I've got a rental firm that lends robots to small machine shops by the month. They want a six-axis robot arm for loading CNC lathes, on its own floor stand, complete with gripper. It stands between two machines and a parts table, runs long shifts in coolant mist and chips, and gets handled by people who don't own it. They'd take about 400 a year. It's a mid-priced product: price matters, but breakdowns cost them more.

It has to carry 8 kg at the tool face, gripper included. The work is round, about 100 mm across and up to 2 kg a piece, and each visit must bring a blank and take away the finished part. Spindles sit about 1 m above the floor, with chucks up to 350 mm. I want the wrist to get 1.3 m from the middle of the stand at that height, and the arm to turn 150° each way. Keep what goes through the machine door slim. A quarter turn should take no more than 1.5 s, and it should come back to a point within 0.1 mm. If power or air fails, nothing may sag or drop.

The stand gets 800 × 800 mm of concrete floor, and everything together stays under 400 kg. Any arm must fit any stand, because they swap them in the field. The tool face is ISO 9409-1-40-4-M6, shop air is 6 bar, and our usual cabinet with six 200 V servo drives stands next to it. We have a normal machine builder's works: turning, milling, welding, gear cutting, painting and assembly. Outside we can get pressings, castings of any kind, forgings, extrusions, moulded plastics, sheet metal, heat treatment and electronics.

---

**1. The load cases**

The gripper takes about 3 kg of the 8 kg, which leaves 5 kg for work. The harshest case is all 5 kg in one hand with the arm stretched level. My mass estimates are 41 kg for the lower arm, 29 kg for the elbow, 10 kg for the forearm and 4 kg for the wrist.

- Shoulder: (41 × 0.25 + 29 × 0.56 + 10 × 1.0 + 4 × 1.40 + 8 × 1.55) × 9.81 = 535 N m.
- Elbow: (10 × 0.45 + 4 × 0.84 + 8 × 1.0) × 9.81 = 156 N m.
- Waist: about 75 kg m² to swing.

**2. Where the axes lie**

The shoulder is 150 mm forward of the waist axis and 825 mm above the floor. The lower arm is 560 mm long. The forearm runs 775 mm from a line 85 mm above the elbow. Stretched, the wrist centre reaches 150 + 560 + √(775² + 85²) = 1,490 mm.

At 1.3 m out and 1 m up, the shoulder needs √(1,150² + 175²) = 1,163 mm of its 1,340, so the elbow stays well bent. Bolted straight to the floor, the same arm would need 1,286 mm, with only 54 mm to spare. That is why the stand is 400 mm high.

**3. A shoulder without a balancer**

A spring or gas balancer would unload the shoulder, but it is one more thing to wear in chips. A 1.5 kW motor on a 121:1 cycloidal reducer is rated at 690 N m at the joint, against 535 needed, so I leave the balancer out. The elbow has 750 W and 141:1, rated 270 N m against 156.

**4. A waist with a hole through it**

A motor on the waist axis would block the cables. It stands 100 mm to one side and drives a 20:80 gear pair into a hollow 32.54:1 reducer, 130:1 in all. The cables and air hose rise through a tube lined to a 41 mm bore.

At 90°/s, a quarter turn in 1.5 s leaves 0.5 s for speeding up and 0.5 s for slowing down. That is 3.14 rad/s², or 75 × 3.14 = 236 N m against 490 rated. The rest covers the rotor's own inertia.

The range of ±170° leaves 20° for a fixed stop, about 40 mm at the lug's radius. Two 63 mm buffers don't fit there. The lug therefore tips a rocker, whose tail presses a buffer lower down in the base.

**5. Wrist motors behind the elbow**

A braked 60 mm motor is 116 mm long without its shaft, and cannot lie across a slim forearm. Lengthwise it would need a belt or bevels, and its leads would cross the roll joint. I put all three wrist motors behind the elbow and run concentric shafts through the forearm. The beam is then about 80 × 84 mm in its middle, 132 mm across at its root and 129 mm wide at the wrist, and no motor wire crosses the wrist.

The price is a long inner shaft, 12 × 6 mm over 753 mm between bearings. Alone its first critical speed is π²/0.753² × 5,120 × 0.00335 = 299 rad/s, or 2,850 rpm, and it runs at 2,270. Two PTFE guide rings, 150 mm from its ends, steady it in the 13 mm bore of the tube around it. I estimate 5,020 rpm for the pair, still to be tested.

**6. A one-sided wrist**

A fork would put a second cheek beside the wrist. Instead, three 28-tooth gears carry each drive 70 mm sideways into a single drum, and mitre gears turn it into the bend and twist reducers. The worst static moments are:

| Axis | Needed | Rated |
|---|---|---|
| Roll | 23 N m | 25 N m |
| Bend | 21 N m | 40 N m |
| Twist | 5 × 0.138 × 9.81 = 6.8 N m | 16 N m |

Roll is the tight one. Its √((8 × 0.225 + 4 × 0.065)² + (5 × 0.138 + 5 × 0.07)²) × 9.81 = 23 N m takes the drum, which hangs to one side, as about 5 kg at 70 mm. Even the forearm's whole 10 kg there would make only 24 N m.

**7. Two hands on one bar**

One gripper would need two trips. Two three-jaw air grippers sit 276 mm apart. With one on the spindle axis, the other's fingers stay 276 − 64 = 212 mm away, clear of a 350 mm chuck. The fingers close from 108 to 92 mm. Three jaws at 330 N with friction of 0.15 hold 148 N, and a 2 kg part weighs 20 N.

The valves stay as they are without current. A check valve keeps the pressure if the supply fails, and a pressure switch stops the robot.

**8. Iron below, aluminium above**

A kilogram in the middle of the forearm costs the shoulder 9.8 N m; in the lower arm it costs about 2.5. So the base is cast iron, the turret and lower arm are ductile iron for stiffness, and the castings from the elbow outwards are A356 aluminium.

**9. Any arm on any stand**

Two 10 mm dowels, 331 mm apart, stand in the top plate. The base has a hole for one and a slot for the other, so small errors in spacing don't matter. But that hole is reamed to 10 mm like the one the dowel is pressed into, and can bind; it must be opened to a sliding fit. Six M12 screws hold it, and an M12 eye lifts it. The slot is 10.1 mm wide, which can move the wrist by 0.05 × 1,490/331 = 0.2 mm either way. Taught points need a check after a swap.

**10. Cables and hoses**

- The shoulder reducer has a solid drive, so the cables loop round it in an outer duct, enter the hollow lower arm and leave along the elbow axis in a second duct.
- Padded clips hold the arm's bundle on both sides of the waist, the shoulder and the elbow.
- Motor phases have a 500 V insert, because the drives' bus reaches 400 V when braking. Signals have their own socket.
- The gripper's four hoses run outside the forearm in a conduit. To replace it, the valve box's lid is the only cover that comes off.

**Making**

- Main castings and covers: sand-cast with 1° draft, then bored and faced. At 400 a year dies would not pay back.
- Stand: sawn 80 × 80 × 4 tube and laser-cut plates, welded; the robot's holes are drilled afterwards.
- Spur gears: 16MnCr5, turned, hobbed, case-hardened and honed.
- Shafts that run in bearings: C45, turned, with ground seats.
- Tool flange: 42CrMo4, turned.
- Caps, motor plate, gripper bar and fingers: 6061-T6, turned or milled.
- Sheet parts: laser-cut, and bent where needed.
- Bought: motors, reducers, mitre gears, bearings, seals, valves, grippers and connectors.

**Assembly and service**

1. Weld, paint and anchor the stand.
2. Join turret, waist reducer and base on the bench, add the cable tube, and set them on the dowels.
3. Fit the waist motor, the shoulder reducer and its motor, then the lower arm.
4. Build the elbow with its reducers on the bench and bolt it on.
5. Add the forearm, its shafts, the motor plate and the wrist motors.
6. Add the wrist from the head outwards.
7. Fit valve box and gripper, lay the harness, then close the covers.

The waist and shoulder motors stand in the open; the elbow motor and the three wrist motors each come out from behind one cover. A gauge pin sets the waist's zero, and pairs of notches set the other five.

**Check against the brief**

- 8 kg: met on static torque at every axis; moments under hard acceleration to be tested, above all at the roll axis.
- 1.3 m reach: met, 1,478 mm at spindle height. Turn of 150°: met, 170° each way.
- Quarter turn in 1.5 s: met by calculation at full stretch.
- Within 0.1 mm: to be tested.
- Blank and finished part in one visit, 350 mm chuck: met.
- Slim in the door: met in part by the castings, missed by the hoses. The beam is 132 mm across at most, but the wrist head is 174 mm, the two grippers span about 390 mm, and the conduit arches outside the beam and the head and can snag. A sprung guide on the forearm must draw in its slack, and coiled hoses must replace the free loop from the wrist to the gripper, which that guide can't reach. The guide's stroke and the coils' length are still to be worked out, and the pull of both at full roll, bend and twist is to be tested. For the buyer: how narrow is the tightest door?
- Power failure: every motor has a brake. The shoulder's must hold 535/121 = 4.4 N m; to be tested.
- Air failure: not shown for lost supply, as leaks in valves and grippers limit how long the check valve holds, which is to be timed; missed for a burst hose. One that bursts after the check valve still releases the work, so a piloted check valve must sit in each gripper's closing port, with no hose between, and with a hand vent that frees a caught hand when the air is off. Its pilot line and its room beside the port are still to be worked out.
- Floor space: met, with a floor plate of 710 × 660 mm; the air hose bows out a little over its edge.
- Under 400 kg: 180 + 150 + 3 = 333 kg budgeted. The arm may come out 25 kg heavier, which still meets it; to be weighed.
- Any arm on any stand: open until the base's dowel hole slides; then met, with the touch-up above.
- Tool face: met, with four M6 on a 40 mm circle, a 25 mm centring bore and a 6 mm dowel hole. Air: met, with grippers made for 6 bar. Cabinet: six 200 V motors suit its drives, and the two plugs that its cables need for the robot's sockets come in each robot's box, with their crimp contacts.
- Coolant and chips: missed. The greased rooms are sealed, to be tested, but the cable way is not: the base is open below and, through the rocker's slot and the collar's drain holes, to the gap under the turret. At the shoulder a gap of 3 mm stays open between the duct's grommet and the lower arm, as do the holes where the air hose leaves the duct and enters the arm, so mist can reach the harness. A tray with a drain and a rubber rim must plug the window in the stand's top plate, soft lips must close the gaps at the waist and the grommet, and slit rubber the hose's two holes. For the waist's lip to run on, the turret's ribbed disc needs a closed, flat underside above the collar, with the disc's drains outside the lip. How these seals fit round the hoses and the stand's rails is still to be worked out.
- Long shifts in borrowers' hands: no life is worked out yet for reducers, gears, bearings and cables, and the open motors' plugs need a knock test.
- Price: not costed.

Weak spots still open: the waist twists the cables by 170°/0.26 m = 654° a metre, and the data pairs bear 690. With only 5% in hand, they need more free length or a tougher pair. Roll, bend and twist have no end stops and rely on the controller; stops must be designed. The elbow's front buffer, 25 mm across, takes 50 J and is sized for full speed alone: if the brake fails, the falling forearm crushes it. One sized for the fall must replace it.

Another is an elbow that relies on the controller at the rear end of its travel, because past upright the forearm falls toward it. A boss on the elbow housing carries a buffer there too: the shoulder's, 40 mm across and good for 190 J. At full speed about 16 kg m² bring ½ × 16 × 2.27² = 41 J. The forearm, wrist and load lie 85 mm above the elbow axis, and the elbow's own 29 kg about 65 mm, which adds (22 × 0.085 + 29 × 0.065) × 9.81 = 37 N m at right angles to the 156. Together they make 160 N m, 13° behind the forearm's line, so the forearm tips backward 13° before it is upright. With the lower arm upright the fall to the buffer brings 160 × (1 − cos 79°) = 129 J, and the weight's push through the buffer's stroke about 22 J. That makes 192 J, just too much. With the lower arm leant forward by 10° the sum is 165 J. The controller therefore keeps the forearm at least 20° short of upright unless the lower arm leans forward by 10° or more. With the lower arm further back, only the controller guards the rear end, so a stronger buffer is needed there too.

Several things called for above are not in the model that follows: the hose guide with the coiled hoses, the grippers' check valves, the cable way's seals with the turret disc that they need, the sliding dowel hole, the waist cables' relief, the wrist's end stops and the stronger elbow buffers. All must be in before release.

design.py (build123d, millimetres) builds the pieces and their assembly, and ends with product, the parts list, where each made piece names the folder of its shop programs. Part 1 of 5:

FILE: design.py
"""Six-axis machine tending robot, 8 kg payload, on a welded pedestal, with a double three-jaw gripper."""
import math
from collections import namedtuple
from functools import cache

from build123d import *


# ---------------------------------------------------------------- How sizes are written
# An outline is a list of corners (u, v) or (u, v, radius); across X these are (y, z), across Y (x, z), across Z (x, y).
# A turned piece is two lists of steps (diameter, from, to), outside and inside.
# A cut comes from one side of the piece, starts at the level "top" and goes "depth" into it.
Cut = namedtuple("Cut", "kind side top depth d points")
Turned = namedtuple("Turned", "outside inside")
Reducer = namedtuple("Reducer", "od flange pcd count screw body back face hub taps bore ratio")
Servo = namedtuple("Servo", "frame length flange pilot pilot_h pcd screw shaft shaft_l key end_screw")
Gear = namedtuple("Gear", "module teeth width")
Mitre = namedtuple("Mitre", "module teeth width bore hub back")
Ring = namedtuple("Ring", "bore od width")
Fitting = namedtuple("Fitting", "thread inside d length bore")
Shaft = namedtuple("Shaft", "steps bore keys rings")
Buffer = namedtuple("Buffer", "d length stud stud_l")
PinModule = namedtuple("PinModule", "y length pin_d pitches counts volts amps")


def polar(radius, angle, centre=(0, 0)):
    return (centre[0] + radius * math.cos(math.radians(angle)), centre[1] + radius * math.sin(math.radians(angle)))


def circle_of(pcd, count, first=0, centre=(0, 0)):
    return tuple(polar(pcd / 2, first + 360 * k / count, centre) for k in range(count))


def oblong(u0, u1, v0, v1, radius=0):
    return [(u0, v0, radius), (u1, v0, radius), (u1, v1, radius), (u0, v1, radius)]


def swung(corners, angle, centre=(0, 0)):
    """The outline turned about its origin, which then lies at centre."""
    return [(*polar(c[1], angle + 90, polar(c[0], angle, centre)), *c[2:]) for c in corners]


def bends(corners):
    """For each corner: its point, its radius, and the ways to the corner before and the corner after."""
    points = [Vector(*c[:2]) for c in corners]
    for k, p in enumerate(points):
        yield p, (*corners[k], 0)[2], (points[k - 1] - p).normalized(), (points[(k + 1) % len(points)] - p).normalized()


def inset(corners, wall):
    """An anticlockwise outline, moved inward all round."""
    moved = []
    for p, radius, back, on in bends(corners):
        sine = on.cross(back).Z
        q = p + (back + on) * (wall / sine)
        moved.append((q.X, q.Y, radius and max(radius - math.copysign(1, sine) * wall, 3)))
    return moved


def sign(side):
    return 1 if side[0] == "+" else -1


def faced(side, at, corners, kind="face"):
    """Casting stock milled off an outline, down to a level; a "shelf" has walls beside it."""
    return Cut(kind, side, at + sign(side) * FACE_RISE, FACE_RISE, 0, corners)


def spot_faced(side, at, d, points=((0, 0),), kind="pocket"):
    """Round faces milled down to a level; on a "boss" the cutter may run over the rim."""
    return Cut(kind, side, at + sign(side) * FACE_RISE, FACE_RISE, d, points)


def bored(side, top, bottom, d, at=(0, 0), kind="seat"):
    """A "seat" is an H7 bore with a lead-in; a "pocket" only gives room."""
    return Cut(kind, side, top, abs(top - bottom), d, (at,))


def grooved(side, top, width, d, at=(0, 0)):
    return Cut("groove", side, top, width, d, (at,))


def edge_break(side, at, points, d=0, kind="rim"):
    """A chamfer on a face's "rim" (an outline, or a diameter about a point) or a recess's "mouth"; an "edge" is the straight way of the cutter's point beside it."""
    return Cut(kind, side, at, EDGE_BREAK + EDGE_ASIDE, d, points)


def draft_at(height):
    """How far a cast wall has leant in at this height over the parting."""
    return height * math.tan(math.radians(DRAFT))


def tapped(side, top, size, points, depth=None):
    return Cut("tap", side, top, depth or 2 * size, size, points)


def cleared(side, top, depth, size, points):
    return Cut("drill", side, top, depth, CLEARANCE[size], points)


def sunk(side, top, depth, size, points):
    return Cut("pocket", side, top, depth, COUNTERBORE[size], points)


def journal(d):
    """The middle of the fit k5; the ball bearings on it have the radial play C3."""
    return d + (0.004 if d <= 10 else 0.006)


def push_seat(d):
    """The middle of the fit g6, for a bought gear that is pushed on by hand."""
    return d - 0.01


def push_bore(d):
    """The middle of the fit G6, for a wheel that is pushed on to a journal by hand."""
    return d + 0.012


def hub_bore(d):
    """A hub that is pressed on at the bench: N6."""
    return d - 0.012


def bonded_seat(bearing):
    """G7, with room for retaining compound."""
    return bearing.od + 0.02


def keyseat(d, z):
    return Cut("slot", "+X", d / 2 + 0.1, KEY_SINK * KEY_W[d] + 0.1, KEY_W[d], [(0, z + s * (KEY_L - KEY_W[d]) / 2) for s in (-1, 1)])


def zero_notch(side, at, inner, outer):
    """A notch in a face, out over its rim. The notches of two links line up under a gauge blade when their axis stands at zero."""
    return Cut("slot", side, at + sign(side), NOTCH_DEPTH + 1, NOTCH_W, [inner, outer])


# ---------------------------------------------------------------- Shop standards
PITCH = {3: 0.5, 4: 0.7, 5: 0.8, 6: 1, 8: 1.25, 10: 1.5, 12: 1.75, 16: 1.5}  # M16 is the fine thread of a panel socket
CLEARANCE = {3: 3.4, 4: 4.5, 5: 5.5, 6: 6.6, 8: 9, 10: 11, 12: 13.5, 16: 22}
COUNTERBORE = {3: 6.5, 4: 8, 5: 10, 6: 11, 8: 15, 10: 18, 12: 26}
CAP_HEAD = {3: (5.5, 2.5), 4: (7, 3), 5: (8.5, 4), 6: (10, 5), 8: (13, 6), 10: (16, 8), 12: (18, 10)}  # ISO 4762: head, key
DRAFT, BLEND, STOCK, FACE_RISE, LEAD_IN = 1, 3, 2.5, 8, 0.5
EDGE_BREAK, EDGE_ASIDE = 0.5, 1  # the chamfer on a cut edge that a hand meets, and how far the cutter's point runs beside that edge
SLIP = 0.04  # a spigot under its size
PIN_OVER = 0.015  # a hardened dowel pin over its size, m6
SLIP_HOLE, PIN_POSITION = {5: 5.02, 8: 8.04}, 0.02  # a pin is pressed into one piece and slides into the other: that hole by the pin's size, and the zone in which both holes lie
FLOAT = 0.5  # room behind a shaft's second bearing, whose outer ring slides in its seat
NOTCH_W, NOTCH_DEPTH = 5, 3
KEY_W, KEY_L, KEY_SINK = {8: 2, 10: 2, 17: 2, 25: 3}, 8, 0.6  # DIN 6885 A: width by shaft (thin tubes take a small key), length, share sunk in the shaft

# ---------------------------------------------------------------- Axes and pose
PEDESTAL_H, SHOULDER_Z, SHOULDER_X, ARM_L, ELBOW_RISE, FOREARM_L, FLANGE_X = 400, 425, 150, 560, 85, 775, 130
POSE = {"J1": 80, "J2": 6, "J3": -20, "J4": 0, "J5": 104, "J6": 11}
RANGE = {"J1": (-170, 170), "J2": (-85, 120), "J3": (-155, 80), "J4": (-180, 180), "J5": (-135, 135), "J6": (-360, 360)}
SHOULDER, ELBOW, ROLL = (SHOULDER_X, SHOULDER_Z), (0, ARM_L), (0, ELBOW_RISE)

# ---------------------------------------------------------------- Bought drive units
SHOULDER_OUTER_BOLTS = tuple(polar(78, 144 + 18 * k) for k in range(15))
SHOULDER_INNER_BOLTS = tuple(polar(58, a + b) for a in (200, 270, 340) for b in (-12, 12))
WRIST_BOLTS, WRIST_DOWEL = tuple(polar(28.5, 68 + 32 * k) for k in range(8)), polar(28.5, 36)
FLANGE_BOLTS = tuple(polar(20, a) for a in (120, 150, 210, 240, 300, 330))
J1 = Reducer(222, 24, 204, 8, 10, 182, 20, 48, 150, ((10, circle_of(125, 9)),), 66, 32.54)
J2 = Reducer(222, 20, 206, 16, 8, 190, 16, 53, 176, ((8, SHOULDER_OUTER_BOLTS), (10, SHOULDER_INNER_BOLTS)), 35, 121)
J3 = Reducer(159, 18, 147, 12, 6, 136, 18, 46, 112, ((8, circle_of(80, 9, 90)),), 35, 141)
J4 = Reducer(115, 9, 102, 12, 4, 90, 27.5, 21, 76, ((4, circle_of(57, 12)),), 35, 50)
J5 = Reducer(115, 8, 102, 8, 4, 90, 6, 20, 76, ((5, WRIST_BOLTS),), 30, 80)
J6 = Reducer(84, 7, 74, 12, 3, 64, 28.5, 20, 54, ((3, FLANGE_BOLTS),), 24, 50)
HUB_PROUD, O_RING_CORD, O_RING_Z, O_GROOVE_W, O_GROOVE_DEPTH = 6, 2, -3, 2.7, 1.6
J4_INPUT_END, J4_INPUT_BOLTS = 33.5, circle_of(35.5, 6)
J6_INPUT_END, J6_INPUT_BOLTS = 35.5, circle_of(25.5, 6)
WAIST_WHEEL_BOLTS = circle_of(82, 6)
INPUTS = {  # each reducer's input part: shape, tapped holes (size, points, level, depth), keyway
    J1: (Turned([(66 - SLIP, -42, -36), (96, -36, -20.1), (66, -20.1, 30), (74, 30, 34)], [(54, -42, 34)]), (5, WAIST_WHEEL_BOLTS, -36, 12), 0),
    J2: (Turned([(35, -56, 30)], [(22, -56, -8), (6.6, -8, 8), (11, 8, 30)]), None, 6),
    J3: (Turned([(35, -111, 25)], [(19, -111, -80), (5.5, -80, -68), (10, -68, 25)]), None, 6),
    J4: (Turned([(42, -J4_INPUT_END, -28), (35, -28, 21)], [(29, -J4_INPUT_END, 21)]), (3, J4_INPUT_BOLTS, -J4_INPUT_END, 4.5), 0),
    J5: (Turned([(journal(17), -12, -2), (30, -2, 16)], [(11, -12, 16)]), None, 0),
    J6: (Turned([(32, -J6_INPUT_END, -29.5), (24, -29.5, 20)], [(19, -J6_INPUT_END, 20)]), (3, J6_INPUT_BOLTS, -J6_INPUT_END, 4.5), 0),
}
END_THREAD = 18
SERVO_130 = Servo(130, 235, 12, 110, 5, 145, 8, 22, 55, 6, 6)
SERVO_80 = Servo(80, 148, 8, 70, 3, 90, 5, 19, 35, 6, 5)
SERVO_60 = Servo(60, 116, 7, 50, 3, 70, 4, 14, 30, 5, 5)
B688, B6803, B6805, B6810 = Ring(8, 16, 5), Ring(17, 26, 5), Ring(25, 37, 7), Ring(50, 65, 7)
THIN_SEAL, SEAL_18, SEAL_35, SEAL_48, SEAL_50, SEAL_80 = Ring(18, 24, 3), Ring(18, 30, 7), Ring(35, 52, 7), Ring(48, 62, 8), Ring(50, 72, 8), Ring(80, 95, 8)
NEEDLES, STUB_BUSH, THRUST_WASHER = Ring(8.04, 12, 10), Ring(10.04, 12.03, 10), Ring(8.1, 21, 1)
GUIDE_RING, GUIDE_SLIT = Ring(11.2, 12.8, 10), 1
SMALL_SHIM, LARGE_SHIM, TOOTHED_WASHER = Ring(8.1, 14, 0.5), Ring(17.1, 24, 1), Ring(5.3, 10, 0.7)
CIRCLIPS, SNAP_RING, RING_PLAY = {8: Ring(7.6, 9.6, 0.8), 10: Ring(9.6, 13, 1), 17: Ring(16.2, 20.6, 1)}, Ring(23.3, 26.8, 1), 0.1  # by shaft, and for the bore of 26
WAIST_BUFFER, SHOULDER_BUFFER, ELBOW_BUFFER = Buffer(50, 63, 10, 12), Buffer(40, 40, 8, 12), Buffer(25, 25, 8, 12)  # they take about 220, 190 and 50 J
UNION, GLAND, SIGNAL_SOCKET = Fitting(14, 12, 19, 24, 8), Fitting(32, 9, 34, 26, 22), Fitting(16, 8, 26, 26, 9)
SILENCER = UNION._replace(length=34)
CONDUIT_D, HOLDER_H, BASE_BUNDLE, ARM_BUNDLE, MOTOR_BUNDLE, HOSE_BUNDLE, GRIPPER_BUNDLE = 22, 26, 22, 18, 14, 8, 11
CLIP_LEG, CLIP_W, CLIP_REACH = 2, 15, 8

# ---------------------------------------------------------------- Pedestal
FLOOR_PLATE, TOP_PLATE = (710, 660, 20), (450, 410, 25)
TOP_WINDOW = oblong(-135, 108, -80, 80, 20)  # drains the base, lets a driver at its cable clip, and lets the air hose sag clear of its edge
PLATE_CORNER, TUBE, TUBE_WALL, TUBE_R = 14, 80, 4, 8
LEG_X, LEG_Y = 150, 135
# A hole in each plate vents each leg for welding, and takes a screw while the plate's rim is chamfered
LEG_VENTS, LEG_VENT_D = [(x, y) for x in (-130, 130) for y in (-115, 115)], 8
FLOOR_VENTS, TOP_VENTS = (Cut("drill", "+Z", t, t, LEG_VENT_D, LEG_VENTS) for t in (FLOOR_PLATE[2], TOP_PLATE[2]))
LEG_L, LONG_RAIL_L, SHORT_RAIL_L = PEDESTAL_H - FLOOR_PLATE[2] - TOP_PLATE[2], 2 * LEG_X - TUBE, 2 * LEG_Y - TUBE
GUSSET_T, GUSSET = 10, [(0, 0), (115, 0), (115, 15), (28, LEG_L), (0, LEG_L)]
ANCHORS = [(x, y) for x in (-310, 0, 310) for y in (-258, 0, 258) if x or y]
ANCHOR_L = 75
RAIL_Z = (FLOOR_PLATE[2] + TUBE / 2, PEDESTAL_H - TOP_PLATE[2] - TUBE / 2)
AIR_UNIT_OUT, AIR_UNIT_UP, AIR_UNIT_PORTS, AIR_UNIT_SCREWS = 52, 14, 70, [(-76, 0), (76, 0)]
AIR_RAIL_CUTS = {"screws": tapped("-X", -TUBE / 2, 4, [(y, x) for x, y in AIR_UNIT_SCREWS], TUBE_WALL)}

# ---------------------------------------------------------------- Base
FOOT = [(190, -125, 4), (190, 125, 4), (155, 160, 4), (-125, 160, 4), (-160, 125, 4), (-160, -125, 4), (-125, -160, 4), (155, -160, 4)]
FOOT_T, DRUM_D, DRUM_H, COLLAR_D, COLLAR_H, BASE_REAR, BASE_DECK = 28, 300, 118, 288, 186, -275, 115
DECK_UNDER, BASE_CEILING, COLLAR_BORE, BOLT_FACE = 99, 102, 269, 1.5
BASE_BOLTS = [(x, s * y) for x, y in ((110, 141), (170, 108), (-98, 141)) for s in (1, -1)]
BASE_DOWELS = [(72, 150), (-68, -150)]
# The foot has a hole for the first dowel, and for the second a slot that points at the first: its width, and its room each way
DOWEL_SLOT_W, DOWEL_SLOT_ROOM = 10.1, 0.5
DOWEL_SLOT_ANGLE = math.degrees(math.atan2(BASE_DOWELS[0][1] - BASE_DOWELS[1][1], BASE_DOWELS[0][0] - BASE_DOWELS[1][0]))
TOP_PLATE_CUTS = {"robot bolts": tapped("+Z", TOP_PLATE[2], 12, BASE_BOLTS, TOP_PLATE[2]), "dowels": Cut("ream", "+Z", TOP_PLATE[2], TOP_PLATE[2], 10, BASE_DOWELS)}
# Waist stop: at 171 degrees either way the turret's lug meets the horn of a rocker, whose tail presses a buffer against the base's wall
ROCKER_X, ROCKER_T, ROCKER_Z, ROCKER_TAIL, TAIL_HALF, HORN_HALF, ROCKER_PIN = 122, 16, 92, 60, 12.5, 9, Ring(0, 16, 90)
ROCKER_FLANK = [(TAIL_HALF, -ROCKER_TAIL - 25, 4), (TAIL_HALF, 26 - ROCKER_TAIL, 8), (22, 0, 30), (HORN_HALF, 68, 8), (HORN_HALF, 92, 3)]
ROCKER = [*ROCKER_FLANK, *((-y, z, r) for y, z, r in ROCKER_FLANK[::-1])]
ROCKER_CUTS = {
    "pin hole": Cut("ream", "+Z", ROCKER_T, ROCKER_T, ROCKER_PIN.od + 0.1, [(0, 0)]),
    "buffer studs": tapped("+X", TAIL_HALF, WAIST_BUFFER.stud, [(-ROCKER_TAIL, ROCKER_T / 2)], 2 * TAIL_HALF),
}
BASE_FRONT, FRONT_ROOM = 184, 76
COLLAR_PLUG_ANGLES, COLLAR_PLUG = (-9, -79), tapped("+X", COLLAR_D / 2 - 2, 6, [(0, 126)], 8)
BASE_CLIP, BASE_CLIP_Z = (-98, 14), 36
EARTH_BAR_X, EARTH_BAR_Z, EARTH_BAR_T, EARTH_BAR_SCREWS, EARTH_WAYS, EARTH_PITCH = -210, 148, 9, [(-38, 0), (38, 0)], 9, 7
PANEL, PANEL_T = oblong(-96, 96, 4, 181, 8), 5
CONNECTOR_BOX_HALF, CONNECTOR_BOX_H = 101, 185
PANEL_FACE = [(s * (CONNECTOR_BOX_HALF - draft_at(z + STOCK)), z) for s in (1, -1) for z in (0, CONNECTOR_BOX_H)[::s]]
PANEL_SCREWS = [(y, z) for y in (-87, 87) for z in (14, 92, 171)]
MARK_BLOCK, MARK_H, MARK_AT, MARK_Z, MARK_SCREWS = oblong(-12.5, 12.5, -30, 30), 20, (164, 46), 112, [(0, -16), (0, 16)]
ZERO_PIN = (158, MARK_AT[1])  # a gauge pin of 6 drops through the turret's disc into the zero block when the waist stands at zero
ZERO_BLOCK_CUTS = {
    "counterbores": sunk("+Z", MARK_H, 6, 6, MARK_SCREWS),
    "screw holes": cleared("+Z", MARK_H - 6, MARK_H - 6, 6, MARK_SCREWS),
    "dowel and gauge pin": Cut("ream", "+Z", MARK_H, MARK_H, 6, [(ZERO_PIN[0] - MARK_AT[0], 0)]),
}
TUBE_SCREWS, BASE_DRAINS = circle_of(66, 3), circle_of(236, 6, 30)
BASE_CUTS = {
    "underside": faced("-Z", 0, oblong(-290, 195, -165, 165)),
    "deck underside": spot_faced("-Z", DECK_UNDER, 152),
    "reducer bolts": cleared("-Z", DECK_UNDER, BASE_DECK - DECK_UNDER, 10, J1.taps[0][1]),
    "cable tube screws": tapped("-Z", DECK_UNDER, 4, TUBE_SCREWS),
    "drain holes": Cut("drill", "-Z", BASE_CEILING - 1, 14, 8, BASE_DRAINS),
    "clip screw": tapped("-Z", BASE_CLIP_Z, 6, [BASE_CLIP]),
    "foot bolts": cleared("-Z", 0, FOOT_T, 12, BASE_BOLTS),
    "dowel": Cut("ream", "-Z", 0, 14, 10, BASE_DOWELS[:1]),
    "dowel slot": Cut("slot", "-Z", 0, 14, DOWEL_SLOT_W, [polar(s * DOWEL_SLOT_ROOM, DOWEL_SLOT_ANGLE, BASE_DOWELS[1]) for s in (-1, 1)]),
    "reducer pilot": bored("+Z", BASE_DECK + 4, BASE_DECK, J1.hub),
    "cable tube bore": bored("-Z", DECK_UNDER, BASE_DECK + 4, SEAL_50.bore),
    "O-ring groove": grooved("-Z", DECK_UNDER + 10, O_GROOVE_W, SEAL_50.bore + 2 * O_GROOVE_DEPTH),
    "foot bolt faces": spot_faced("+Z", FOOT_T - BOLT_FACE, 22, BASE_BOLTS),
    "rocker pin": Cut("ream", "+X", BASE_FRONT, ROCKER_PIN.width + 5, ROCKER_PIN.od - 0.02, [(0, ROCKER_Z)]),  # P7
    "zero block dowel": Cut("ream", "+Z", MARK_Z, 7, 6, [ZERO_PIN]),
    "zero block screws": tapped("+Z", MARK_Z, 6, swung(MARK_SCREWS, 0, MARK_AT)),
    "panel face": faced("-X", BASE_REAR, oblong(-105, 105, -5, 190)),
    "panel face rim": edge_break("-X", BASE_REAR, PANEL_FACE),
    "panel screws": tapped("-X", BASE_REAR, 5, PANEL_SCREWS),
    "earth bar seats": spot_faced("-X", EARTH_BAR_X, 20, swung(EARTH_BAR_SCREWS, 0, (0, EARTH_BAR_Z))),
    "earth bar screws": tapped("-X", EARTH_BAR_X, 5, swung(EARTH_BAR_SCREWS, 0, (0, EARTH_BAR_Z)), 8),
}
SOCKETS, SOCKET_WINDOW = [(-50, 62), (10, 62)], oblong(-17.5, 17.5, -32.5, 32.5, 3)  # cut-out of a size 10 B bulkhead housing
SOCKET_ROOM = 0.5  # the panel's window clears the insert by this all round
SOCKET_SCREWS = [(y, z) for y in (-16, 16) for z in (-41.5, 41.5)]
SOCKET_H, AIR_INLET, EARTH_STUD = 28, (58, 48), (58, 90)
INSERT_BACK, INSERT_FACE, CONTACT_H = -PANEL_T - 1, SOCKET_H - 6, 5
# The power socket has a size 10 B module frame with three places: the motor phases take two, and the brakes one
MODULE_W, MODULE_PLACE, MODULE_LUGS = 30, 14.7, (35, 5, 3)
FRAME_Z = (-PANEL_T, 16)  # the frame pilots the socket in the panel's window
PHASE_MODULE = PinModule(MODULE_PLACE / 2, 2 * MODULE_PLACE, 2.5, (5.8, 7), (5, 4), 500, 16)
BRAKE_MODULE = PinModule(-MODULE_PLACE, MODULE_PLACE, 1.6, (7, 4.5), (4, 3), 250, 10)
FRAME_EARTHS, EARTH_LEAD = [(0, -27), (0, 27)], 1  # the frame's earth contacts, and how far they stand before the pins
BOARD, BOARD_AT, BOARD_HOLES, BOARD_LIFT = (70, 44, 1.6), (-38, 141), [(x, y) for x in (-30, 30) for y in (-17, 17)], 8
BATTERY_AT, BATTERY_SCREWS = (42, 140), [(-31, 0), (31, 0)]
CABLE_TUBE = Turned([(78, -4, 0), (50 - SLIP, 0, 134)], [(45, -4, 134)])
CABLE_TUBE_CUTS = {"screw holes": cleared("-Z", -4, 4, 4, TUBE_SCREWS)}
LINER_L = 68  # two liners meet in the cable tube, and their flared collars cover its rims
TUBE_LINER = Turned([(45.08, -LINER_L, 0), (49.5, 0, 5)], [(41, -LINER_L, 5, 3)])

# ---------------------------------------------------------------- Turret
DISC_D, DISC_Z, DISC_TOP, DISC_REAR, SKIRT_D = 356, 190, 216, -158, 224
J1_SEAT = BASE_DECK + J1.face
WAIST_WHEEL, WAIST_PINION, WAIST_WHEEL_Z = Gear(2, 80, 16), Gear(2, 20, 18), 199
WAIST_MOTOR_ANGLE = 110
WAIST_MOTOR = polar(WAIST_WHEEL.module * (WAIST_WHEEL.teeth + WAIST_PINION.teeth) / 2, WAIST_MOTOR_ANGLE)
TURRET_DECK, TURRET_REAR, TURRET_NEAR, TURRET_FAR = 345, -112, -191, 186
GEAR_ROOF, GALLERY_FLOOR, GALLERY_ROOF = 220, 232, 333
WAIST_SEAL_Z, WAIST_BEARING_Z, WAIST_PINION_Z = 300, 312, WAIST_WHEEL_Z - 1
BRACKET = [(-81, 300), (-81, 420, 6), (-104, 438, 6), (-104, 481, 6), (60, 481), (220, 400), (172, 290, 40), (172, 205), (0, 205)]
BRACKET_POCKETS = [[(-72, 356, 8), (44, 356, 8), (24, 420, 60), (25, 442, 8), (-5, 442, 12), (-5, 472, 8), (-60, 472, 8), (-72, 430, 8)],
                   [(50, 234, 8), (162, 224, 8), (162, 264, 8), (128, 268, 8), (118, 298, 8), (50, 338, 8)]]
BRACKET_NEAR, BRACKET_FAR, RING_D, J2_SEAT, J2_MOTOR_Y = -35, 13, 258, -13, 50
BRACKET_WEB = 11
EYE_BOLT, EYE_Z = (-82, -14), 480
SPARE_TAP, BRACKET_TOP, ROUND_BOSS, ROUND_BOSS_Y = (0, -2), 481, (-33, 387), BRACKET_NEAR - 6
# Shoulder stops: a rib on the bracket's ring carries a buffer at each end, and a lug under the arm's hub meets it just past the range
J2_STOP_R, J2_STOP_Y, J2_STOP_OUT, J2_STOP_FACES, J2_STOP_WAYS, J2_ZERO = 146, -62, -82, (3, 79), (-1, 1), -20
J2_ABUTMENT_HALF = [(133, 19, 105), (126, 0, 3), (168, 0, 3), (168, 7, 8), (142, 26, 30)]  # radius, angle from the face, round
J2_ABUTMENT = [(*polar(r, face - way * a, SHOULDER), round_) for face, way in zip(J2_STOP_FACES, J2_STOP_WAYS) for r, a, round_ in J2_ABUTMENT_HALF[::-way]]
J2_LUG_IN, J2_LUG_FACE = -44, SHOULDER_BUFFER.length + 1
J2_LUG = [corner for face, end, way in zip(J2_STOP_FACES, RANGE["J2"], J2_STOP_WAYS) for corner in swung([(100, way * J2_LUG_FACE), (156, way * J2_LUG_FACE, 4)][::way], face + end)]
BUFFER_TAP = tapped("+Z", 0, SHOULDER_BUFFER.stud, [(0, 0)], 14)
DUCT_SCREWS = [(x, z) for x in (-88, -14) for z in (238, 322)]
REAR_COVER_SCREWS = [(y, z) for y in (-174, 170) for z in (236, 304)]
J2_MOTOR_BOSS, MOTOR_PAD_FAR = 190, 163
TURRET_CLIP, TURRET_CLIP_X, MOTOR_CABLE_HOLE, GROMMET_D = (-132, 285), -34, (-80, 295), 30
J1_NIPPLE, J1_PLUG, J1_PLUG_X, J2_PLUG = (0, 203), (WAIST_MOTOR[1], 270), -70, polar(84, 270, SHOULDER)
J2_NIPPLE_ANGLE, J2_NIPPLE_Y, J2_INLET = 146, 6, [Cut("drill", "+Z", 0, 54, 5, [(0, 0)]), tapped("+Z", 0, 6, [(0, 0)], 8)]
DISC_DRAINS = [(-132, -60), (-132, 60), (110, 95)]
TURRET_CUTS = {
    "skirt face": spot_faced("-Z", J1_SEAT, SKIRT_D + 44, kind="boss"),
    "waist reducer pilot": bored("-Z", J1_SEAT, J1_SEAT + J1.back + 1, J1.body),
    "cable tube seal": bored("-Z", GEAR_ROOF, GEAR_ROOF + SEAL_50.width, SEAL_50.od),
    "waist reducer bolts": tapped("-Z", J1_SEAT, J1.screw, circle_of(J1.pcd, J1.count), 18),
    "drain holes": Cut("drill", "-Z", DISC_TOP - 10, 12, 8, DISC_DRAINS),
    "gauge pin hole": Cut("ream", "-Z", DISC_Z - 2, DISC_TOP - DISC_Z + 4, 6, [ZERO_PIN]),
    "motor deck": faced("+Z", TURRET_DECK, oblong(-114, 36, 28.5, 175, 12), "shelf"),
    "waist motor pilot": bored("+Z", TURRET_DECK, TURRET_DECK - 6, SERVO_130.pilot, WAIST_MOTOR),
    "waist pinion bearing": bored("+Z", TURRET_DECK - 6, WAIST_BEARING_Z - 2 * FLOAT, B6810.od, WAIST_MOTOR),
    "waist pinion seal": bored("+Z", WAIST_BEARING_Z - 2 * FLOAT, WAIST_SEAL_Z, SEAL_48.od, WAIST_MOTOR),
    "waist motor screws": tapped("+Z", TURRET_DECK, 8, circle_of(SERVO_130.pcd, 4, 45, WAIST_MOTOR), 16),
    "eye bolt face": spot_faced("+Z", EYE_Z, 32, [EYE_BOLT]),
    "eye bolt": tapped("+Z", EYE_Z, 12, [EYE_BOLT], 22),
    "accessory hole": tapped("+Z", BRACKET_TOP, 6, [SPARE_TAP], 9),
    "shoulder reducer recess": bored("-Y", BRACKET_NEAR, J2_SEAT, J2.od + 2, SHOULDER, "pocket"),
    "shoulder reducer pilot": bored("-Y", J2_SEAT, J2_SEAT + J2.back + 1, J2.body, SHOULDER),
    "shoulder reducer bolts": tapped("-Y", J2_SEAT, J2.screw, circle_of(J2.pcd, J2.count, 0, SHOULDER)),
    "shoulder zero notch": zero_notch("-Y", BRACKET_NEAR, *(polar(r, J2_ZERO, SHOULDER) for r in (117, 131))),
    "duct face": faced("-Y", TURRET_NEAR, oblong(-112, 10, 215, 340)),
    "duct screws": tapped("-Y", TURRET_NEAR, 6, DUCT_SCREWS, 12),
    "shoulder motor face": spot_faced("+Y", J2_MOTOR_Y, 196, [SHOULDER], "boss"),
    "shoulder motor pilot": bored("+Y", J2_MOTOR_Y, J2_MOTOR_Y - 6, SERVO_130.pilot, SHOULDER),
    "shoulder input seal": bored("+Y", J2_MOTOR_Y - 6, J2_MOTOR_Y - 16, SEAL_35.od, SHOULDER),
    "shoulder motor screws": tapped("+Y", J2_MOTOR_Y, 8, circle_of(SERVO_130.pcd, 4, 45, SHOULDER), 14),
    "shoulder grease drain": Cut("drill", "+Y", J2_MOTOR_Y, 47, 5, [J2_PLUG]),
    "shoulder grease plug": tapped("+Y", J2_MOTOR_Y, 6, [J2_PLUG], 8),
    "motor cable hole": bored("+Y", TURRET_FAR, TURRET_FAR - 10, GROMMET_D, MOTOR_CABLE_HOLE, "pocket"),
    "cover face": faced("-X", TURRET_REAR, oblong(-205, 205, 219, 360, 12), "shelf"),
    "cover screws": tapped("-X", TURRET_REAR, 5, REAR_COVER_SCREWS),
    "waist grease seat": spot_faced("-X", DISC_REAR + 1, 12, [J1_NIPPLE]),
    "waist grease way": Cut("drill", "-X", DISC_REAR + 1, 58, 5, [J1_NIPPLE]),
    "waist grease nipple": tapped("-X", DISC_REAR + 1, 6, [J1_NIPPLE], 8),
    "waist plug seat": spot_faced("-X", J1_PLUG_X, 12, [J1_PLUG]),
    "waist grease plug": tapped("-X", J1_PLUG_X, 6, [J1_PLUG], 8),
    "clip screw": tapped("-X", TURRET_CLIP_X, 6, [TURRET_CLIP]),
    "motor deck edge": edge_break("+Z", TURRET_DECK, [(x, MOTOR_PAD_FAR + EDGE_ASIDE) for x in (-105, 35)], kind="edge"),
    "motor face rim": edge_break("+Y", J2_MOTOR_Y, [SHOULDER], J2_MOTOR_BOSS - 2 * draft_at(J2_MOTOR_Y)),
    "cover face edge": edge_break("-X", TURRET_REAR, [(TURRET_FAR + EDGE_ASIDE, z) for z in (225, TURRET_DECK)], kind="edge"),
}
PINION_JOURNAL = (journal(B6810.bore), WAIST_BEARING_Z - WAIST_PINION_Z, WAIST_BEARING_Z - WAIST_PINION_Z + B6810.width)
WAIST_PINION_BLANK = Turned([(44, 0, 18), (34, 18, 40), (SEAL_48.bore, 40, PINION_JOURNAL[1]), PINION_JOURNAL, (54, PINION_JOURNAL[2], 140)], [(11, 0, 62), (6.6, 62, 92), (22, 92, 140)])
WAIST_KEYWAY = (110, 140)
WAIST_WHEEL_BLANK = Turned([(164, 0, 16)], [(66, 0, 16)])
WAIST_WHEEL_CUTS = {
    "fixture holes": Cut("drill", "-Z", 0, 16, 8, circle_of(120, 4, 45)),
    "counterbores": sunk("+Z", 16, 6, 5, WAIST_WHEEL_BOLTS),
    "screw holes": cleared("+Z", 10, 10, 5, WAIST_WHEEL_BOLTS),
}
REAR_COVER = [(-187, 222, 10), (184, 222, 26), (184, 346, 8), (-187, 346, 8)]
REAR_COVER_X, REAR_COVER_KNEE, COVER_WALL = -152, 314, 4.5
PLATE_PADS, COVER_RIM = [oblong(y, y + 56, 320, 341, 3) for y in (-168, 116)], oblong(-191, -184, 228, 322, 3)
REAR_COVER_CUTS = {
    "joint face": faced("+X", TURRET_REAR, oblong(-194, 190, 218, 350)),
    "screw holes": cleared("+X", TURRET_REAR, TURRET_REAR - REAR_COVER_X, 5, REAR_COVER_SCREWS),
    "counterbores": sunk("-X", REAR_COVER_X, 3, 5, REAR_COVER_SCREWS),
}
DUCT_SLOPE, DUCT_HALF, DUCT_PLATE_T, DUCT_OUT = 32, 44, 6, -237
DUCT_IN = TURRET_NEAR - DUCT_PLATE_T
DUCT = [(-122, 223, 8), (2, 223, 8), (2, 281, 8), *swung([(42, -DUCT_HALF, 34), (42, DUCT_HALF, 34)], DUCT_SLOPE, SHOULDER), (-66, 342, 14), (-122, 326, 8)]
DUCT_WINDOW, DUCT_EYE = oblong(-96, -12, 248, 312, 18), 66
DUCT_COVER_SCREWS = swung([(u, v) for u in (-88, -132) for v in (-36, 36)], DUCT_SLOPE, SHOULDER)
DUCT_CLIP = swung([(-150, -4)], DUCT_SLOPE, SHOULDER)[0]
DUCT_HOSE_SLOT = swung(oblong(-124, -68, -26, -6, 9), DUCT_SLOPE, SHOULDER)
DUCT_CUTS = {
    "joint face": faced("+Y", DUCT_IN, oblong(-125, 205, 220, 480)),
    "screws": tapped("+Y", DUCT_IN, 5, DUCT_COVER_SCREWS, 12),
}

# ---------------------------------------------------------------- Lower arm
ARM = [(-46, -46, 45), (46, -46, 45), (46, 80, 10), (99, 80, 18), (122, 200, 500), (122, 385, 300), (66, ARM_L), (-72, ARM_L), (-60, 450, 18), (-33, 436, 18), (-27, 290, 1200), (-46, 70, 400)]
ARM_PARTING, ARM_IN, ARM_OUT, ARM_NECK, ARM_WALL, ARM_KNEES = -60, -88, -185, -172, 6, (388, 462)
ARM_BADGE = [(16, 226, 4), (81, 197, 4), (85, 292, 400), (78, 372, 4), (17, 369, 4), (24, 294, 300)]
ARM_BOSSES = [(15, 140), (68, 140)]
HUB_D, HUB_IN, HUB_OUT, HUB_WEB = 246, -38, -90, -80
J2_FACE = J2_SEAT - J2.face
J3_SEAT, ELBOW_HUB_IN, ELBOW_HUB_WEB, ELBOW_HUB_OUT = -70, -100, -128, -180
J3_FACE = J3_SEAT - J3.face
HUB_CAP_SCREWS, ELBOW_BOLTS = circle_of(116, 6), swung(J3.taps[0][1], 0, ELBOW)
HATCH, HATCH_T, HATCH_Y = oblong(-2, 96, 170, 420, 14), 2, -93
HATCH_SCREWS = [(25, 177), (69, 177), (5, 295), (89, 295), (25, 413), (69, 413)]
ARM_CLIPS, ARM_CLIP_Y = [(47, 200), (47, 310)], -160
ARM_HOSE_HOLE = (82, -163)
ARM_EARTH, J3_ZERO = (62, 372), 104
ARM_CUTS = {
    "room for the shoulder bolts": bored("+Y", HUB_IN, HUB_IN - 5, J2.od + 2, kind="pocket"),
    "room for the shoulder reducer": bored("+Y", HUB_IN - 5, J2_FACE + 4, J2.body + 4, kind="pocket"),
    "shoulder pilot": bored("+Y", J2_FACE + 4, J2_FACE, J2.hub),
    "outer shoulder bolts": cleared("+Y", J2_FACE, J2_FACE - HUB_WEB, *J2.taps[0]),
    "inner shoulder bolts": cleared("+Y", J2_FACE, J2_FACE - HUB_WEB, *J2.taps[1]),
    "room for the elbow reducer": bored("+Y", ELBOW_HUB_IN, J3_FACE + 4, J3.body + 4, ELBOW, "pocket"),
    "elbow pilot": bored("+Y", J3_FACE + 4, J3_FACE, J3.hub, ELBOW),
    "elbow bolts": cleared("+Y", J3_FACE, J3_FACE - ELBOW_HUB_WEB, 8, ELBOW_BOLTS),
    "hatch recess": faced("+Y", HATCH_Y, HATCH, "shelf"),
    "hatch recess edge": edge_break("+Y", ARM_IN, HATCH, kind="mouth"),
    "hatch screws": tapped("+Y", HATCH_Y, 4, HATCH_SCREWS),
    "clip screws": tapped("+Y", ARM_CLIP_Y, 6, ARM_CLIPS),
    "earth seat": spot_faced("+Y", ARM_CLIP_Y, 20, [ARM_EARTH]),
    "earth screw": tapped("+Y", ARM_CLIP_Y, 5, [ARM_EARTH]),
    "shoulder zero notch": zero_notch("+Y", HUB_IN, *(polar(r, J2_ZERO) for r in (117, 125))),
    "elbow zero notch": zero_notch("+Y", ELBOW_HUB_IN, *(polar(r, J3_ZERO, ELBOW) for r in (86, 95))),
    "cap face": spot_faced("-Y", ELBOW_HUB_OUT, 150, [ELBOW], "boss"),
    "cap bore": bored("-Y", ELBOW_HUB_OUT, ELBOW_HUB_OUT + 6, 102, ELBOW),
    "cap screws": tapped("-Y", ELBOW_HUB_OUT, 5, swung(HUB_CAP_SCREWS, 0, ELBOW), 9),
    "outer bolt faces": spot_faced("-Y", HUB_WEB + BOLT_FACE, COUNTERBORE[8], SHOULDER_OUTER_BOLTS),
    "elbow bolt faces": spot_faced("-Y", ELBOW_HUB_WEB + BOLT_FACE, COUNTERBORE[8], ELBOW_BOLTS),
    "inner bolt faces": spot_faced("-Y", HUB_WEB + BOLT_FACE, COUNTERBORE[10], SHOULDER_INNER_BOLTS),
    "accessory holes": tapped("-Y", ARM_OUT - 2, 8, ARM_BOSSES, 10),
    "hose hole": Cut("drill", "-Z", 78, 14, 14, [ARM_HOSE_HOLE]),
}
HUB_CAP = Turned([(101.8, -4, 0), (130, 0, 9)], [(88, -4, 1), (SEAL_80.od, 1, 9)])
HUB_CAP_CUTS = {"counterbores": sunk("+Z", 9, 5, 5, HUB_CAP_SCREWS), "screw holes": cleared("+Z", 4, 4, 5, HUB_CAP_SCREWS)}

# ---------------------------------------------------------------- Elbow housing
HOUSING_REAR, HOUSING_TOP, HOUSING_HALF, HOUSING_EDGE, HOUSING_WALL = -102, 190, 84, 20, 8
HOUSING = [(-150, 0), (-97, 0, 5), (-97, -97, 70), (62, -97, 97), (112, 14, 30), (196, 14, 24), (196, 158, 24), (128, HOUSING_TOP, 60), (-150, HOUSING_TOP)]
ELBOW_BOSS_D, ELBOW_BOSS_Y, NOSE_D, NOSE_X, J4_SEAT, J3_MOTOR_Y = 196, -97, 136, 215, 201, 45
PORT_ANGLE, PORT_R, PORT_Y = 41, 190, -88
PORT = polar(PORT_R, PORT_ANGLE)
PORT_FLAT, PORT_FLAT_ANGLE = 32.5, 281  # the duct's tube and its pad are flattened where the lower arm comes near
PORT_TUBE = swung([(-40.5, -40.5, 40), (PORT_FLAT, -40.5, 27), (PORT_FLAT, 40.5, 27), (-40.5, 40.5, 40)], PORT_FLAT_ANGLE, PORT)
PORT_PAD, PAD_HOLE = [(84, 81, 30), (184, 100.5, 30), (184, 172, 46), (84, 172, 12)], (96, 160)
PORT_SCREWS = swung([(u, v) for u in (-16, 16) for v in (-23, 23)], PORT_FLAT_ANGLE, PORT)
# Elbow stops: a buffer beside the nose meets the lower arm just past the front end of the range, and a larger one, the shoulder's, just past the rear end
J3_STOP, J3_STOP_Y, J3_ABUTMENT, J3_ABUTMENT_Y = (200, 111.5), -103, oblong(-13, 13, 0, 36, 4), -117
J3_BACK_STOP, J3_BACK_STOP_Y, J3_BACK_TURN, J3_BACK_ABUTMENT_Y = (1, 171.5), -110, -64, -133
J3_BACK_ABUTMENT = swung([(-19, 0, 5), (20, 0, 5), (20, 34, 5), (2, 42.5, 5)], J3_BACK_TURN, J3_BACK_STOP)  # stays under the housing's top, and clear of the user socket
WRIST_WHEEL = {joint: Gear(1.25, teeth, 10) for joint, teeth in (("J4", 46), ("J5", 36), ("J6", 41))}  # stepped, so that each pinion passes the wheels behind its own
WRIST_PINION = {joint: Gear(1.25, teeth, 12) for joint, teeth in (("J4", 32), ("J5", 37), ("J6", 33))}
WRIST_MOTOR_ANGLE = {"J4": 90, "J5": 219, "J6": 321}
WRIST_MOTOR = {j: polar(WRIST_WHEEL[j].module * (WRIST_WHEEL[j].teeth + WRIST_PINION[j].teeth) / 2, a, ROLL) for j, a in WRIST_MOTOR_ANGLE.items()}
WHEEL_X = {"J4": -56, "J5": -88, "J6": -74}
ROLL_BEARING_X, PINION_HUB_D, PINION_HUB_Z, SET_SCREW_Z = -42, 26, 5, 14
MOTOR_PLATE = [(-52, 14, 6), (52, 14, 6), (68, 32, 6), (68, 99, 6), (35, 99, 9), (35, 173, 6), (-35, 173, 6), (-35, 99, 9), (-68, 99, 6), (-68, 32, 6)]
MOTOR_PLATE_X = HOUSING_REAR - 10
PLATE_SCREWS, PLATE_DOWELS = [(0, 21), (-58, 90), (58, 90), (-14, 165), (14, 165)], [(-44, 90), (44, 90)]
MOTOR_COVER_SCREWS = [(y, z) for y in (-71, 71) for z in (14, 176)]
POD_FLANGE = [(-96, -50, 12), (-52, -90, 12), (44, -90, 12), (88, -36, 12), (88, 66, 16), (-96, 66, 16)]
POD_Y, POD_END, POD_SCREWS = 87, 205, [(-89.5, -30), (-4, -83.5), (81.5, -20), (60, 59.5), (-70, 59.5)]
BOX_Z, BOX_FEET, BOX_HOLE = 196, [(x, y) for x in (-55, 105) for y in (-48, 48)], (-28, 0)
BOX_GROMMETS = {"Hose grommet": (HOSE_BUNDLE, 12, (BOX_HOLE[0], -8)), "Wire grommet": (5, 8, (BOX_HOLE[0], 10))}  # bore, hole, place
USER_SOCKET = (48, 146)
TIE_AT, TIE_Y = (-45, 128), -72
J3_NIPPLE, J3_NIPPLE_X, J3_PLUG, J3_PLUG_Z, ROOM_DRAIN, ROOM_DRAIN_Z = (-49.5, -18), -94.5, (0, -49.5), -99, (-14, 40), -96.5
GEARCASE_INLET, GEARCASE_OUTLETS = (-94, 0), [(-94, 66), (162, ELBOW_RISE)]  # grease leaves past the three meshes, or past the roll reducer
HOUSING_CUTS = {
    "elbow reducer recess": bored("-Y", ELBOW_BOSS_Y, J3_SEAT, J3.od + 3, kind="pocket"),
    "elbow reducer pilot": bored("-Y", J3_SEAT, J3_SEAT + J3.back + 1, J3.body),
    "elbow reducer bolts": tapped("-Y", J3_SEAT, J3.screw, circle_of(J3.pcd, J3.count), 13),
    "duct face": faced("-Y", PORT_Y, oblong(82, 186, 79, 174, 12), "shelf"),
    "duct face rim": edge_break("-Y", PORT_Y, inset(PORT_PAD, draft_at(-PORT_Y))),
    "elbow zero notch": zero_notch("-Y", ELBOW_BOSS_Y, *(polar(r, J3_ZERO) for r in (86, 99))),
    "accessory hole": tapped("-Y", PORT_Y, 6, [PAD_HOLE], 6),
    "duct screws": tapped("-Y", PORT_Y, 5, PORT_SCREWS, 13),
    "user socket": tapped("-Y", -HOUSING_HALF, 16, [USER_SOCKET], HOUSING_WALL),
    "pod face": faced("+Y", POD_Y, oblong(-100, 92, -94, 70)),
    "pod screws": tapped("+Y", POD_Y, 5, POD_SCREWS, 18),
    "elbow motor face": faced("+Y", J3_MOTOR_Y, oblong(-44, 44, -44, 44, 11), "shelf"),
    "elbow motor pilot": bored("+Y", J3_MOTOR_Y, J3_MOTOR_Y - 4, SERVO_80.pilot),
    "elbow input seal": bored("+Y", J3_MOTOR_Y - 4, J3_MOTOR_Y - 14, SEAL_35.od),
    "elbow motor screws": tapped("+Y", J3_MOTOR_Y, SERVO_80.screw, circle_of(SERVO_80.pcd, 4, 45)),
    "nose face": spot_faced("+X", NOSE_X, NOSE_D + 4, [ROLL], "boss"),
    "nose rim": edge_break("+X", NOSE_X, [ROLL], NOSE_D),
    "roll reducer recess": bored("+X", NOSE_X, J4_SEAT, J4.od + 2, ROLL, "pocket"),
    "roll reducer pilot": bored("+X", J4_SEAT, J4_SEAT - J4.back - 0.5, J4.body, ROLL),
    "roll reducer bolts": tapped("+X", J4_SEAT, J4.screw, circle_of(J4.pcd, J4.count, 0, ROLL)),
    "roll zero notch": zero_notch("+X", NOSE_X, *(polar(r, 90, ROLL) for r in (63, 70))),
    "rear face": faced("-X", HOUSING_REAR, oblong(-88, 88, -10, 194)),
    "roll tube bearing": bored("-X", ROLL_BEARING_X, ROLL_BEARING_X + B6805.width, bonded_seat(B6805), ROLL),
    "plate screws": tapped("-X", HOUSING_REAR, 5, PLATE_SCREWS + MOTOR_COVER_SCREWS),
    "plate dowels": Cut("ream", "-X", HOUSING_REAR, 8, 5, PLATE_DOWELS),
    "box feet": faced("+Z", BOX_Z, oblong(-70, 120, -66, 66)),
    "box screws": tapped("+Z", BOX_Z, 5, BOX_FEET, 16),
    "hose hole": bored("+Z", BOX_Z, HOUSING_TOP - 12, 38, BOX_HOLE, "pocket"),
    "gear case grease way": Cut("drill", "+Z", HOUSING_TOP, 34, 5, [GEARCASE_INLET]),
    "gear case grease nipple": tapped("+Z", HOUSING_TOP, 6, [GEARCASE_INLET], 8),
    "gear case drains": Cut("drill", "+Y", HOUSING_HALF, 61, 5, GEARCASE_OUTLETS),
    "gear case plugs": tapped("+Y", HOUSING_HALF, 6, GEARCASE_OUTLETS, 8),
    "motor room drain": tapped("-Z", ROOM_DRAIN_Z, 12, [ROOM_DRAIN], 9),
    "elbow grease seat": spot_faced("-X", J3_NIPPLE_X, 12, [J3_NIPPLE]),
    "elbow grease way": Cut("drill", "-X", J3_NIPPLE_X, 36, 5, [J3_NIPPLE]),
    "elbow grease nipple": tapped("-X", J3_NIPPLE_X, 6, [J3_NIPPLE], 8),
    "elbow grease drain": Cut("drill", "-Z", J3_PLUG_Z, 36, 5, [J3_PLUG]),
    "elbow grease plug": tapped("-Z", J3_PLUG_Z, 6, [J3_PLUG], 8),
}

MOTOR_PLATE_CUTS = {
    "shaft bearing": bored("+X", HOUSING_REAR, HOUSING_REAR - B688.width - FLOAT, B688.od, ROLL),
    "bearing relief": bored("+X", HOUSING_REAR - B688.width - FLOAT, HOUSING_REAR - 7, 13, ROLL, "pocket"),
    "motor pilots": Cut("seat", "+X", HOUSING_REAR, 10, SERVO_60.pilot, list(WRIST_MOTOR.values())),
    "motor screws": tapped("+X", HOUSING_REAR, 4, [p for m in WRIST_MOTOR.values() for p in circle_of(SERVO_60.pcd, 4, 45, m)], 10),
    "screw holes": cleared("+X", HOUSING_REAR, 10, 5, PLATE_SCREWS),
    "dowels": Cut("ream", "+X", HOUSING_REAR, 10, SLIP_HOLE[5], PLATE_DOWELS),
    "counterbores": sunk("-X", MOTOR_PLATE_X, 6, 5, PLATE_SCREWS),
}
MOTOR_COVER_ROWS = [(HOUSING_REAR + STOCK, oblong(-84, 84, 0, 190, 20)), (-205, oblong(-82, 82, 2, 188, 20)), (-243, oblong(-67, 67, 12, 182, 14))]
MOTOR_COVER_LUG = -133
MOTOR_COVER_CUTS = {
    "joint face": faced("+X", HOUSING_REAR, oblong(-88, 88, -4, 194)),
    "screw holes": cleared("+X", HOUSING_REAR, HOUSING_REAR - MOTOR_COVER_LUG, 5, MOTOR_COVER_SCREWS),
}
POD_CUTS = {"joint face": faced("-Y", POD_Y, oblong(-100, 92, -94, 70)), "screw holes": cleared("-Y", POD_Y, 7, 5, POD_SCREWS)}
LINK = swung([(-45, -45, 44), (PORT_R + 42, -41, 40), (PORT_R + 42, 41, 40), (-45, 45, 44)], PORT_ANGLE)
LINK_IN, LINK_SEAM, LINK_OUT, LID_LUG = -191, -224, -245, 3.5
LINK_SCREWS = swung([(u, v) for u in (52, 142) for v in (-36, 36)], PORT_ANGLE)
LINK_CLIP = swung([(108, -4)], PORT_ANGLE)[0]
LINK_CUTS = {
    "lid face": faced("-Y", LINK_SEAM, oblong(-48, 190, -48, 170)),
    "lid screws": tapped("-Y", LINK_SEAM, 4, LINK_SCREWS, 10),
    "foot face": spot_faced("+Y", PORT_Y, 84, [PORT], "boss"),
    "foot screws": cleared("+Y", PORT_Y, 7, 5, PORT_SCREWS),
    "seal neck": Cut("spigot", "+Y", ELBOW_HUB_OUT, 10, SEAL_80.bore, [(0, 0)]),
    "clip screw": tapped("-Y", LINK_IN - 6, 6, [LINK_CLIP], 12),
}
LID_CUTS = {"joint face": faced("+Y", LINK_SEAM, oblong(-48, 190, -48, 170)), "screw holes": cleared("+Y", LINK_SEAM, LID_LUG, 4, LINK_SCREWS)}
BOX_X0, BOX_X1, BOX_HALF, BOX_H, BOX_T = -72, 148, 67, 66.5, 1.5
BOX_UNIONS, BOX_GLAND, BOX_SEAM = [(36, 236), (66, 243)], (0, 222), 0.2
BOX_EXHAUST = (55, 240)
VALVE_X = 55
VALVE_SCREWS = [(VALVE_X, -32), (VALVE_X, 32)]

# ---------------------------------------------------------------- Forearm
J4_FACE, FOREARM_ROOT, FOREARM_END = J4_SEAT + J4.face, 238, 646
FOREARM_FLANGE, FOREARM_BOLTS, FOREARM_DOWEL = 12, circle_of(116, 8, 22.5), (58, 0)
ADAPTER = Turned([(132, -5, 16), (80 - SLIP, 16, 20)], [(J4.hub, -5, 0), (38, 0, 2), (23, 2, 12), (SEAL_18.od, 12, 20)])
ADAPTER_CUTS = {
    "counterbores": sunk("+Z", 20, 11, 4, J4.taps[0][1]),
    "reducer screws": cleared("+Z", 9, 9, 4, J4.taps[0][1]),
    "forearm screws": tapped("+Z", 16, 6, FOREARM_BOLTS, 14),
    "forearm dowel": Cut("ream", "+Z", 16, 8, 5, [FOREARM_DOWEL]),
    "roll zero notch": zero_notch("-Z", -5, (0, 63), (0, 68)),
}
# x, near side, far side, half height, bevel
FOREARM_ROWS = [(270, -40, 40, 42, 22), (320, -40, 40, 42, 21), (370, -40, 39, 42, 20), (420, -40, 38, 42, 19), (470, -40, 36, 41, 18), (515, -43, 34, 40, 17),
                (555, -60, 33, 37, 14), (590, -88, 32, 34, 10), (620, -98, 31, 33, 8), (650, -98, 31, 32, 7)]
FOREARM_WALL, HOLDER_X, HOLDER_Z, SPARE_BOSS_X, SPARE_BOSS_Z = 6, 560, 44, 436, 50
TRANSFER = Gear(1.25, 28, 10)
IDLER_Y = -TRANSFER.module * TRANSFER.teeth
DRIVE_Y = 2 * IDLER_Y
TRANSFER_WALL, TRANSFER_FLOOR, TRANSFER_X, TUBE_BEARING_X = 603, 618, {"J5": 634, "J6": 620}, 610
IDLER, IDLER_PIN = TRANSFER._replace(width=12.4), Ring(0, 8 + PIN_OVER, 40)
WASHER_X = [TRANSFER_FLOOR + 13.5 * k for k in range(3)]
IDLER_X = [x + THRUST_WASHER.width + 0.05 for x in WASHER_X[:2]]
HEAD_FRONT_BOLTS, HEAD_REAR_BOLTS = [(y, z) for y in (19, -17.5) for z in (-22, 22)], [(-84, -24), (-84, 24)]
HEAD_DOWELS = [(-52.5, -24), (-52.5, 24)]
FOREARM_CUTS = {
    "root face": spot_faced("-X", FOREARM_ROOT, 136, kind="boss"),
    "root pilot": bored("-X", FOREARM_ROOT, FOREARM_ROOT + 5, 80),
    "root bolts": cleared("-X", FOREARM_ROOT, 15, 6, FOREARM_BOLTS),
    "root dowel": Cut("ream", "-X", FOREARM_ROOT, 7, 5, [FOREARM_DOWEL]),
    "bolt face": Cut("back", "-X", FOREARM_ROOT + FOREARM_FLANGE, 4, 105, [(0, 0)]),
    "end face": faced("+X", FOREARM_END, oblong(-102, 35, -36, 36)),
    "gear chamber": Cut("pocket", "+X", FOREARM_END, FOREARM_END - TRANSFER_FLOOR, 42, [(0, 0), (IDLER_Y, 0), (DRIVE_Y, 0)]),
    "tube bearing": bored("+X", TRANSFER_FLOOR, TUBE_BEARING_X, B6803.od),
    "tube seal": bored("+X", TUBE_BEARING_X, TUBE_BEARING_X - 4, THIN_SEAL.od),
    "snap ring groove": grooved("+X", TUBE_BEARING_X + B6803.width + SNAP_RING.width + RING_PLAY, SNAP_RING.width + RING_PLAY, SNAP_RING.od),
    "stub shaft bearing": bored("+X", TRANSFER_FLOOR, TRANSFER_FLOOR - B688.width, bonded_seat(B688), (DRIVE_Y, 0)),
    "bearing relief": bored("+X", TRANSFER_FLOOR - B688.width, TRANSFER_FLOOR - 7, 13, (DRIVE_Y, 0), "pocket"),
    "idler pin": Cut("ream", "+X", TRANSFER_FLOOR, 8, 8, [(IDLER_Y, 0)]),
    "head screws": tapped("+X", FOREARM_END, 5, HEAD_FRONT_BOLTS + HEAD_REAR_BOLTS, 14),
    "head dowels": Cut("ream", "+X", FOREARM_END, 8, 5, HEAD_DOWELS),
    "holder screw": tapped("+Z", HOLDER_Z, 6, [(HOLDER_X, 0)], 14),
    "grease nipple": tapped("+Y", 31.5, 6, [(TRANSFER_X["J5"] - 2, 0)], 11),
    "grease plug": tapped("+Z", 33, 6, [(TRANSFER_X["J5"] - 2, DRIVE_Y)], 12),
}
ROLL_TUBE_X, ROLL_KEY_X, ROLL_FLANGE_X = WHEEL_X["J4"] + 0.5, WHEEL_X["J4"] + 5.5, J4_SEAT - J4_INPUT_END
ROLL_SHOULDER_X = ROLL_BEARING_X + B6805.width
ROLL_TUBE = Turned([(journal(B6805.bore), ROLL_TUBE_X, ROLL_SHOULDER_X), (27, ROLL_SHOULDER_X, ROLL_FLANGE_X - 6), (42, ROLL_FLANGE_X - 6, ROLL_FLANGE_X), (29 - SLIP, ROLL_FLANGE_X, ROLL_FLANGE_X + 3)],
                   [(19, ROLL_TUBE_X, ROLL_FLANGE_X + 3)])
ROLL_TUBE_CUTS = {"screw holes": cleared("+Z", ROLL_FLANGE_X, 6, 3, J4_INPUT_BOLTS), "keyseat": keyseat(B6805.bore, ROLL_KEY_X)}
BIG_MITRE, SMALL_MITRE = Mitre(1.5, 26, 7, 17, 28, 26), Mitre(1, 20, 4.3, 8, 15, 16)
MITRE_SCREW_IN, MITRE_KEY, MITRE_TOE = 2.3, 11.8, 7.5
# Each mitre gear bears on a shim, which is chosen to set its mesh; these are the shims' seats, from the cones' apex
SMALL_SEAT, BIG_SEAT = SMALL_MITRE.back + SMALL_SHIM.width, BIG_MITRE.back + LARGE_SHIM.width
TUBE_REAR_BEARING_X, STUB_BEARING_X, CROSS_BEARING_Y = WHEEL_X["J4"] - 6, (FOREARM_END + 3, FOREARM_END + 55), (DRIVE_Y - 27, 14)


def stepped(start, *steps):
    """Steps (diameter, from, to) out of (diameter, to)."""
    return [(d, a, b) for (d, b), a in zip(steps, [start, *(end for _, end in steps)])]


# Drive shafts: steps, bore, middles of the keys, rear faces of the circlips
# The two long ones are tubes, one inside the other; two guide rings steady the inner one, which would bow and whirl against the outer.
TWIST_TUBE = Shaft(stepped(WHEEL_X["J6"] - 3, (journal(17), TUBE_REAR_BEARING_X + B6803.width), (SEAL_18.bore, TUBE_BEARING_X), (journal(17), TRANSFER_X["J6"] + 12.8)), 13,
                   (WHEEL_X["J6"] + 5, TRANSFER_X["J6"] + 4), (WHEEL_X["J6"] - 1, TRANSFER_X["J6"] + TRANSFER.width))
BEND_SHAFT = Shaft(stepped(HOUSING_REAR - B688.width, (journal(8), HOUSING_REAR), (journal(10), WHEEL_X["J5"] + 10), (12, TRANSFER_X["J5"]), (journal(10), FOREARM_END), (journal(8), FOREARM_END + B688.width)), 6,
                   (WHEEL_X["J5"] + 5, TRANSFER_X["J5"] + 5), (WHEEL_X["J5"] - 1,))
GUIDE_IN = 150  # from each end of the bend shaft to its guide ring
GUIDE_X = (BEND_SHAFT.steps[0][1] + GUIDE_IN, BEND_SHAFT.steps[-1][2] - GUIDE_IN - GUIDE_RING.width)
GUIDE_GROOVES = [(x - RING_PLAY, x + GUIDE_RING.width + RING_PLAY) for x in GUIDE_X]
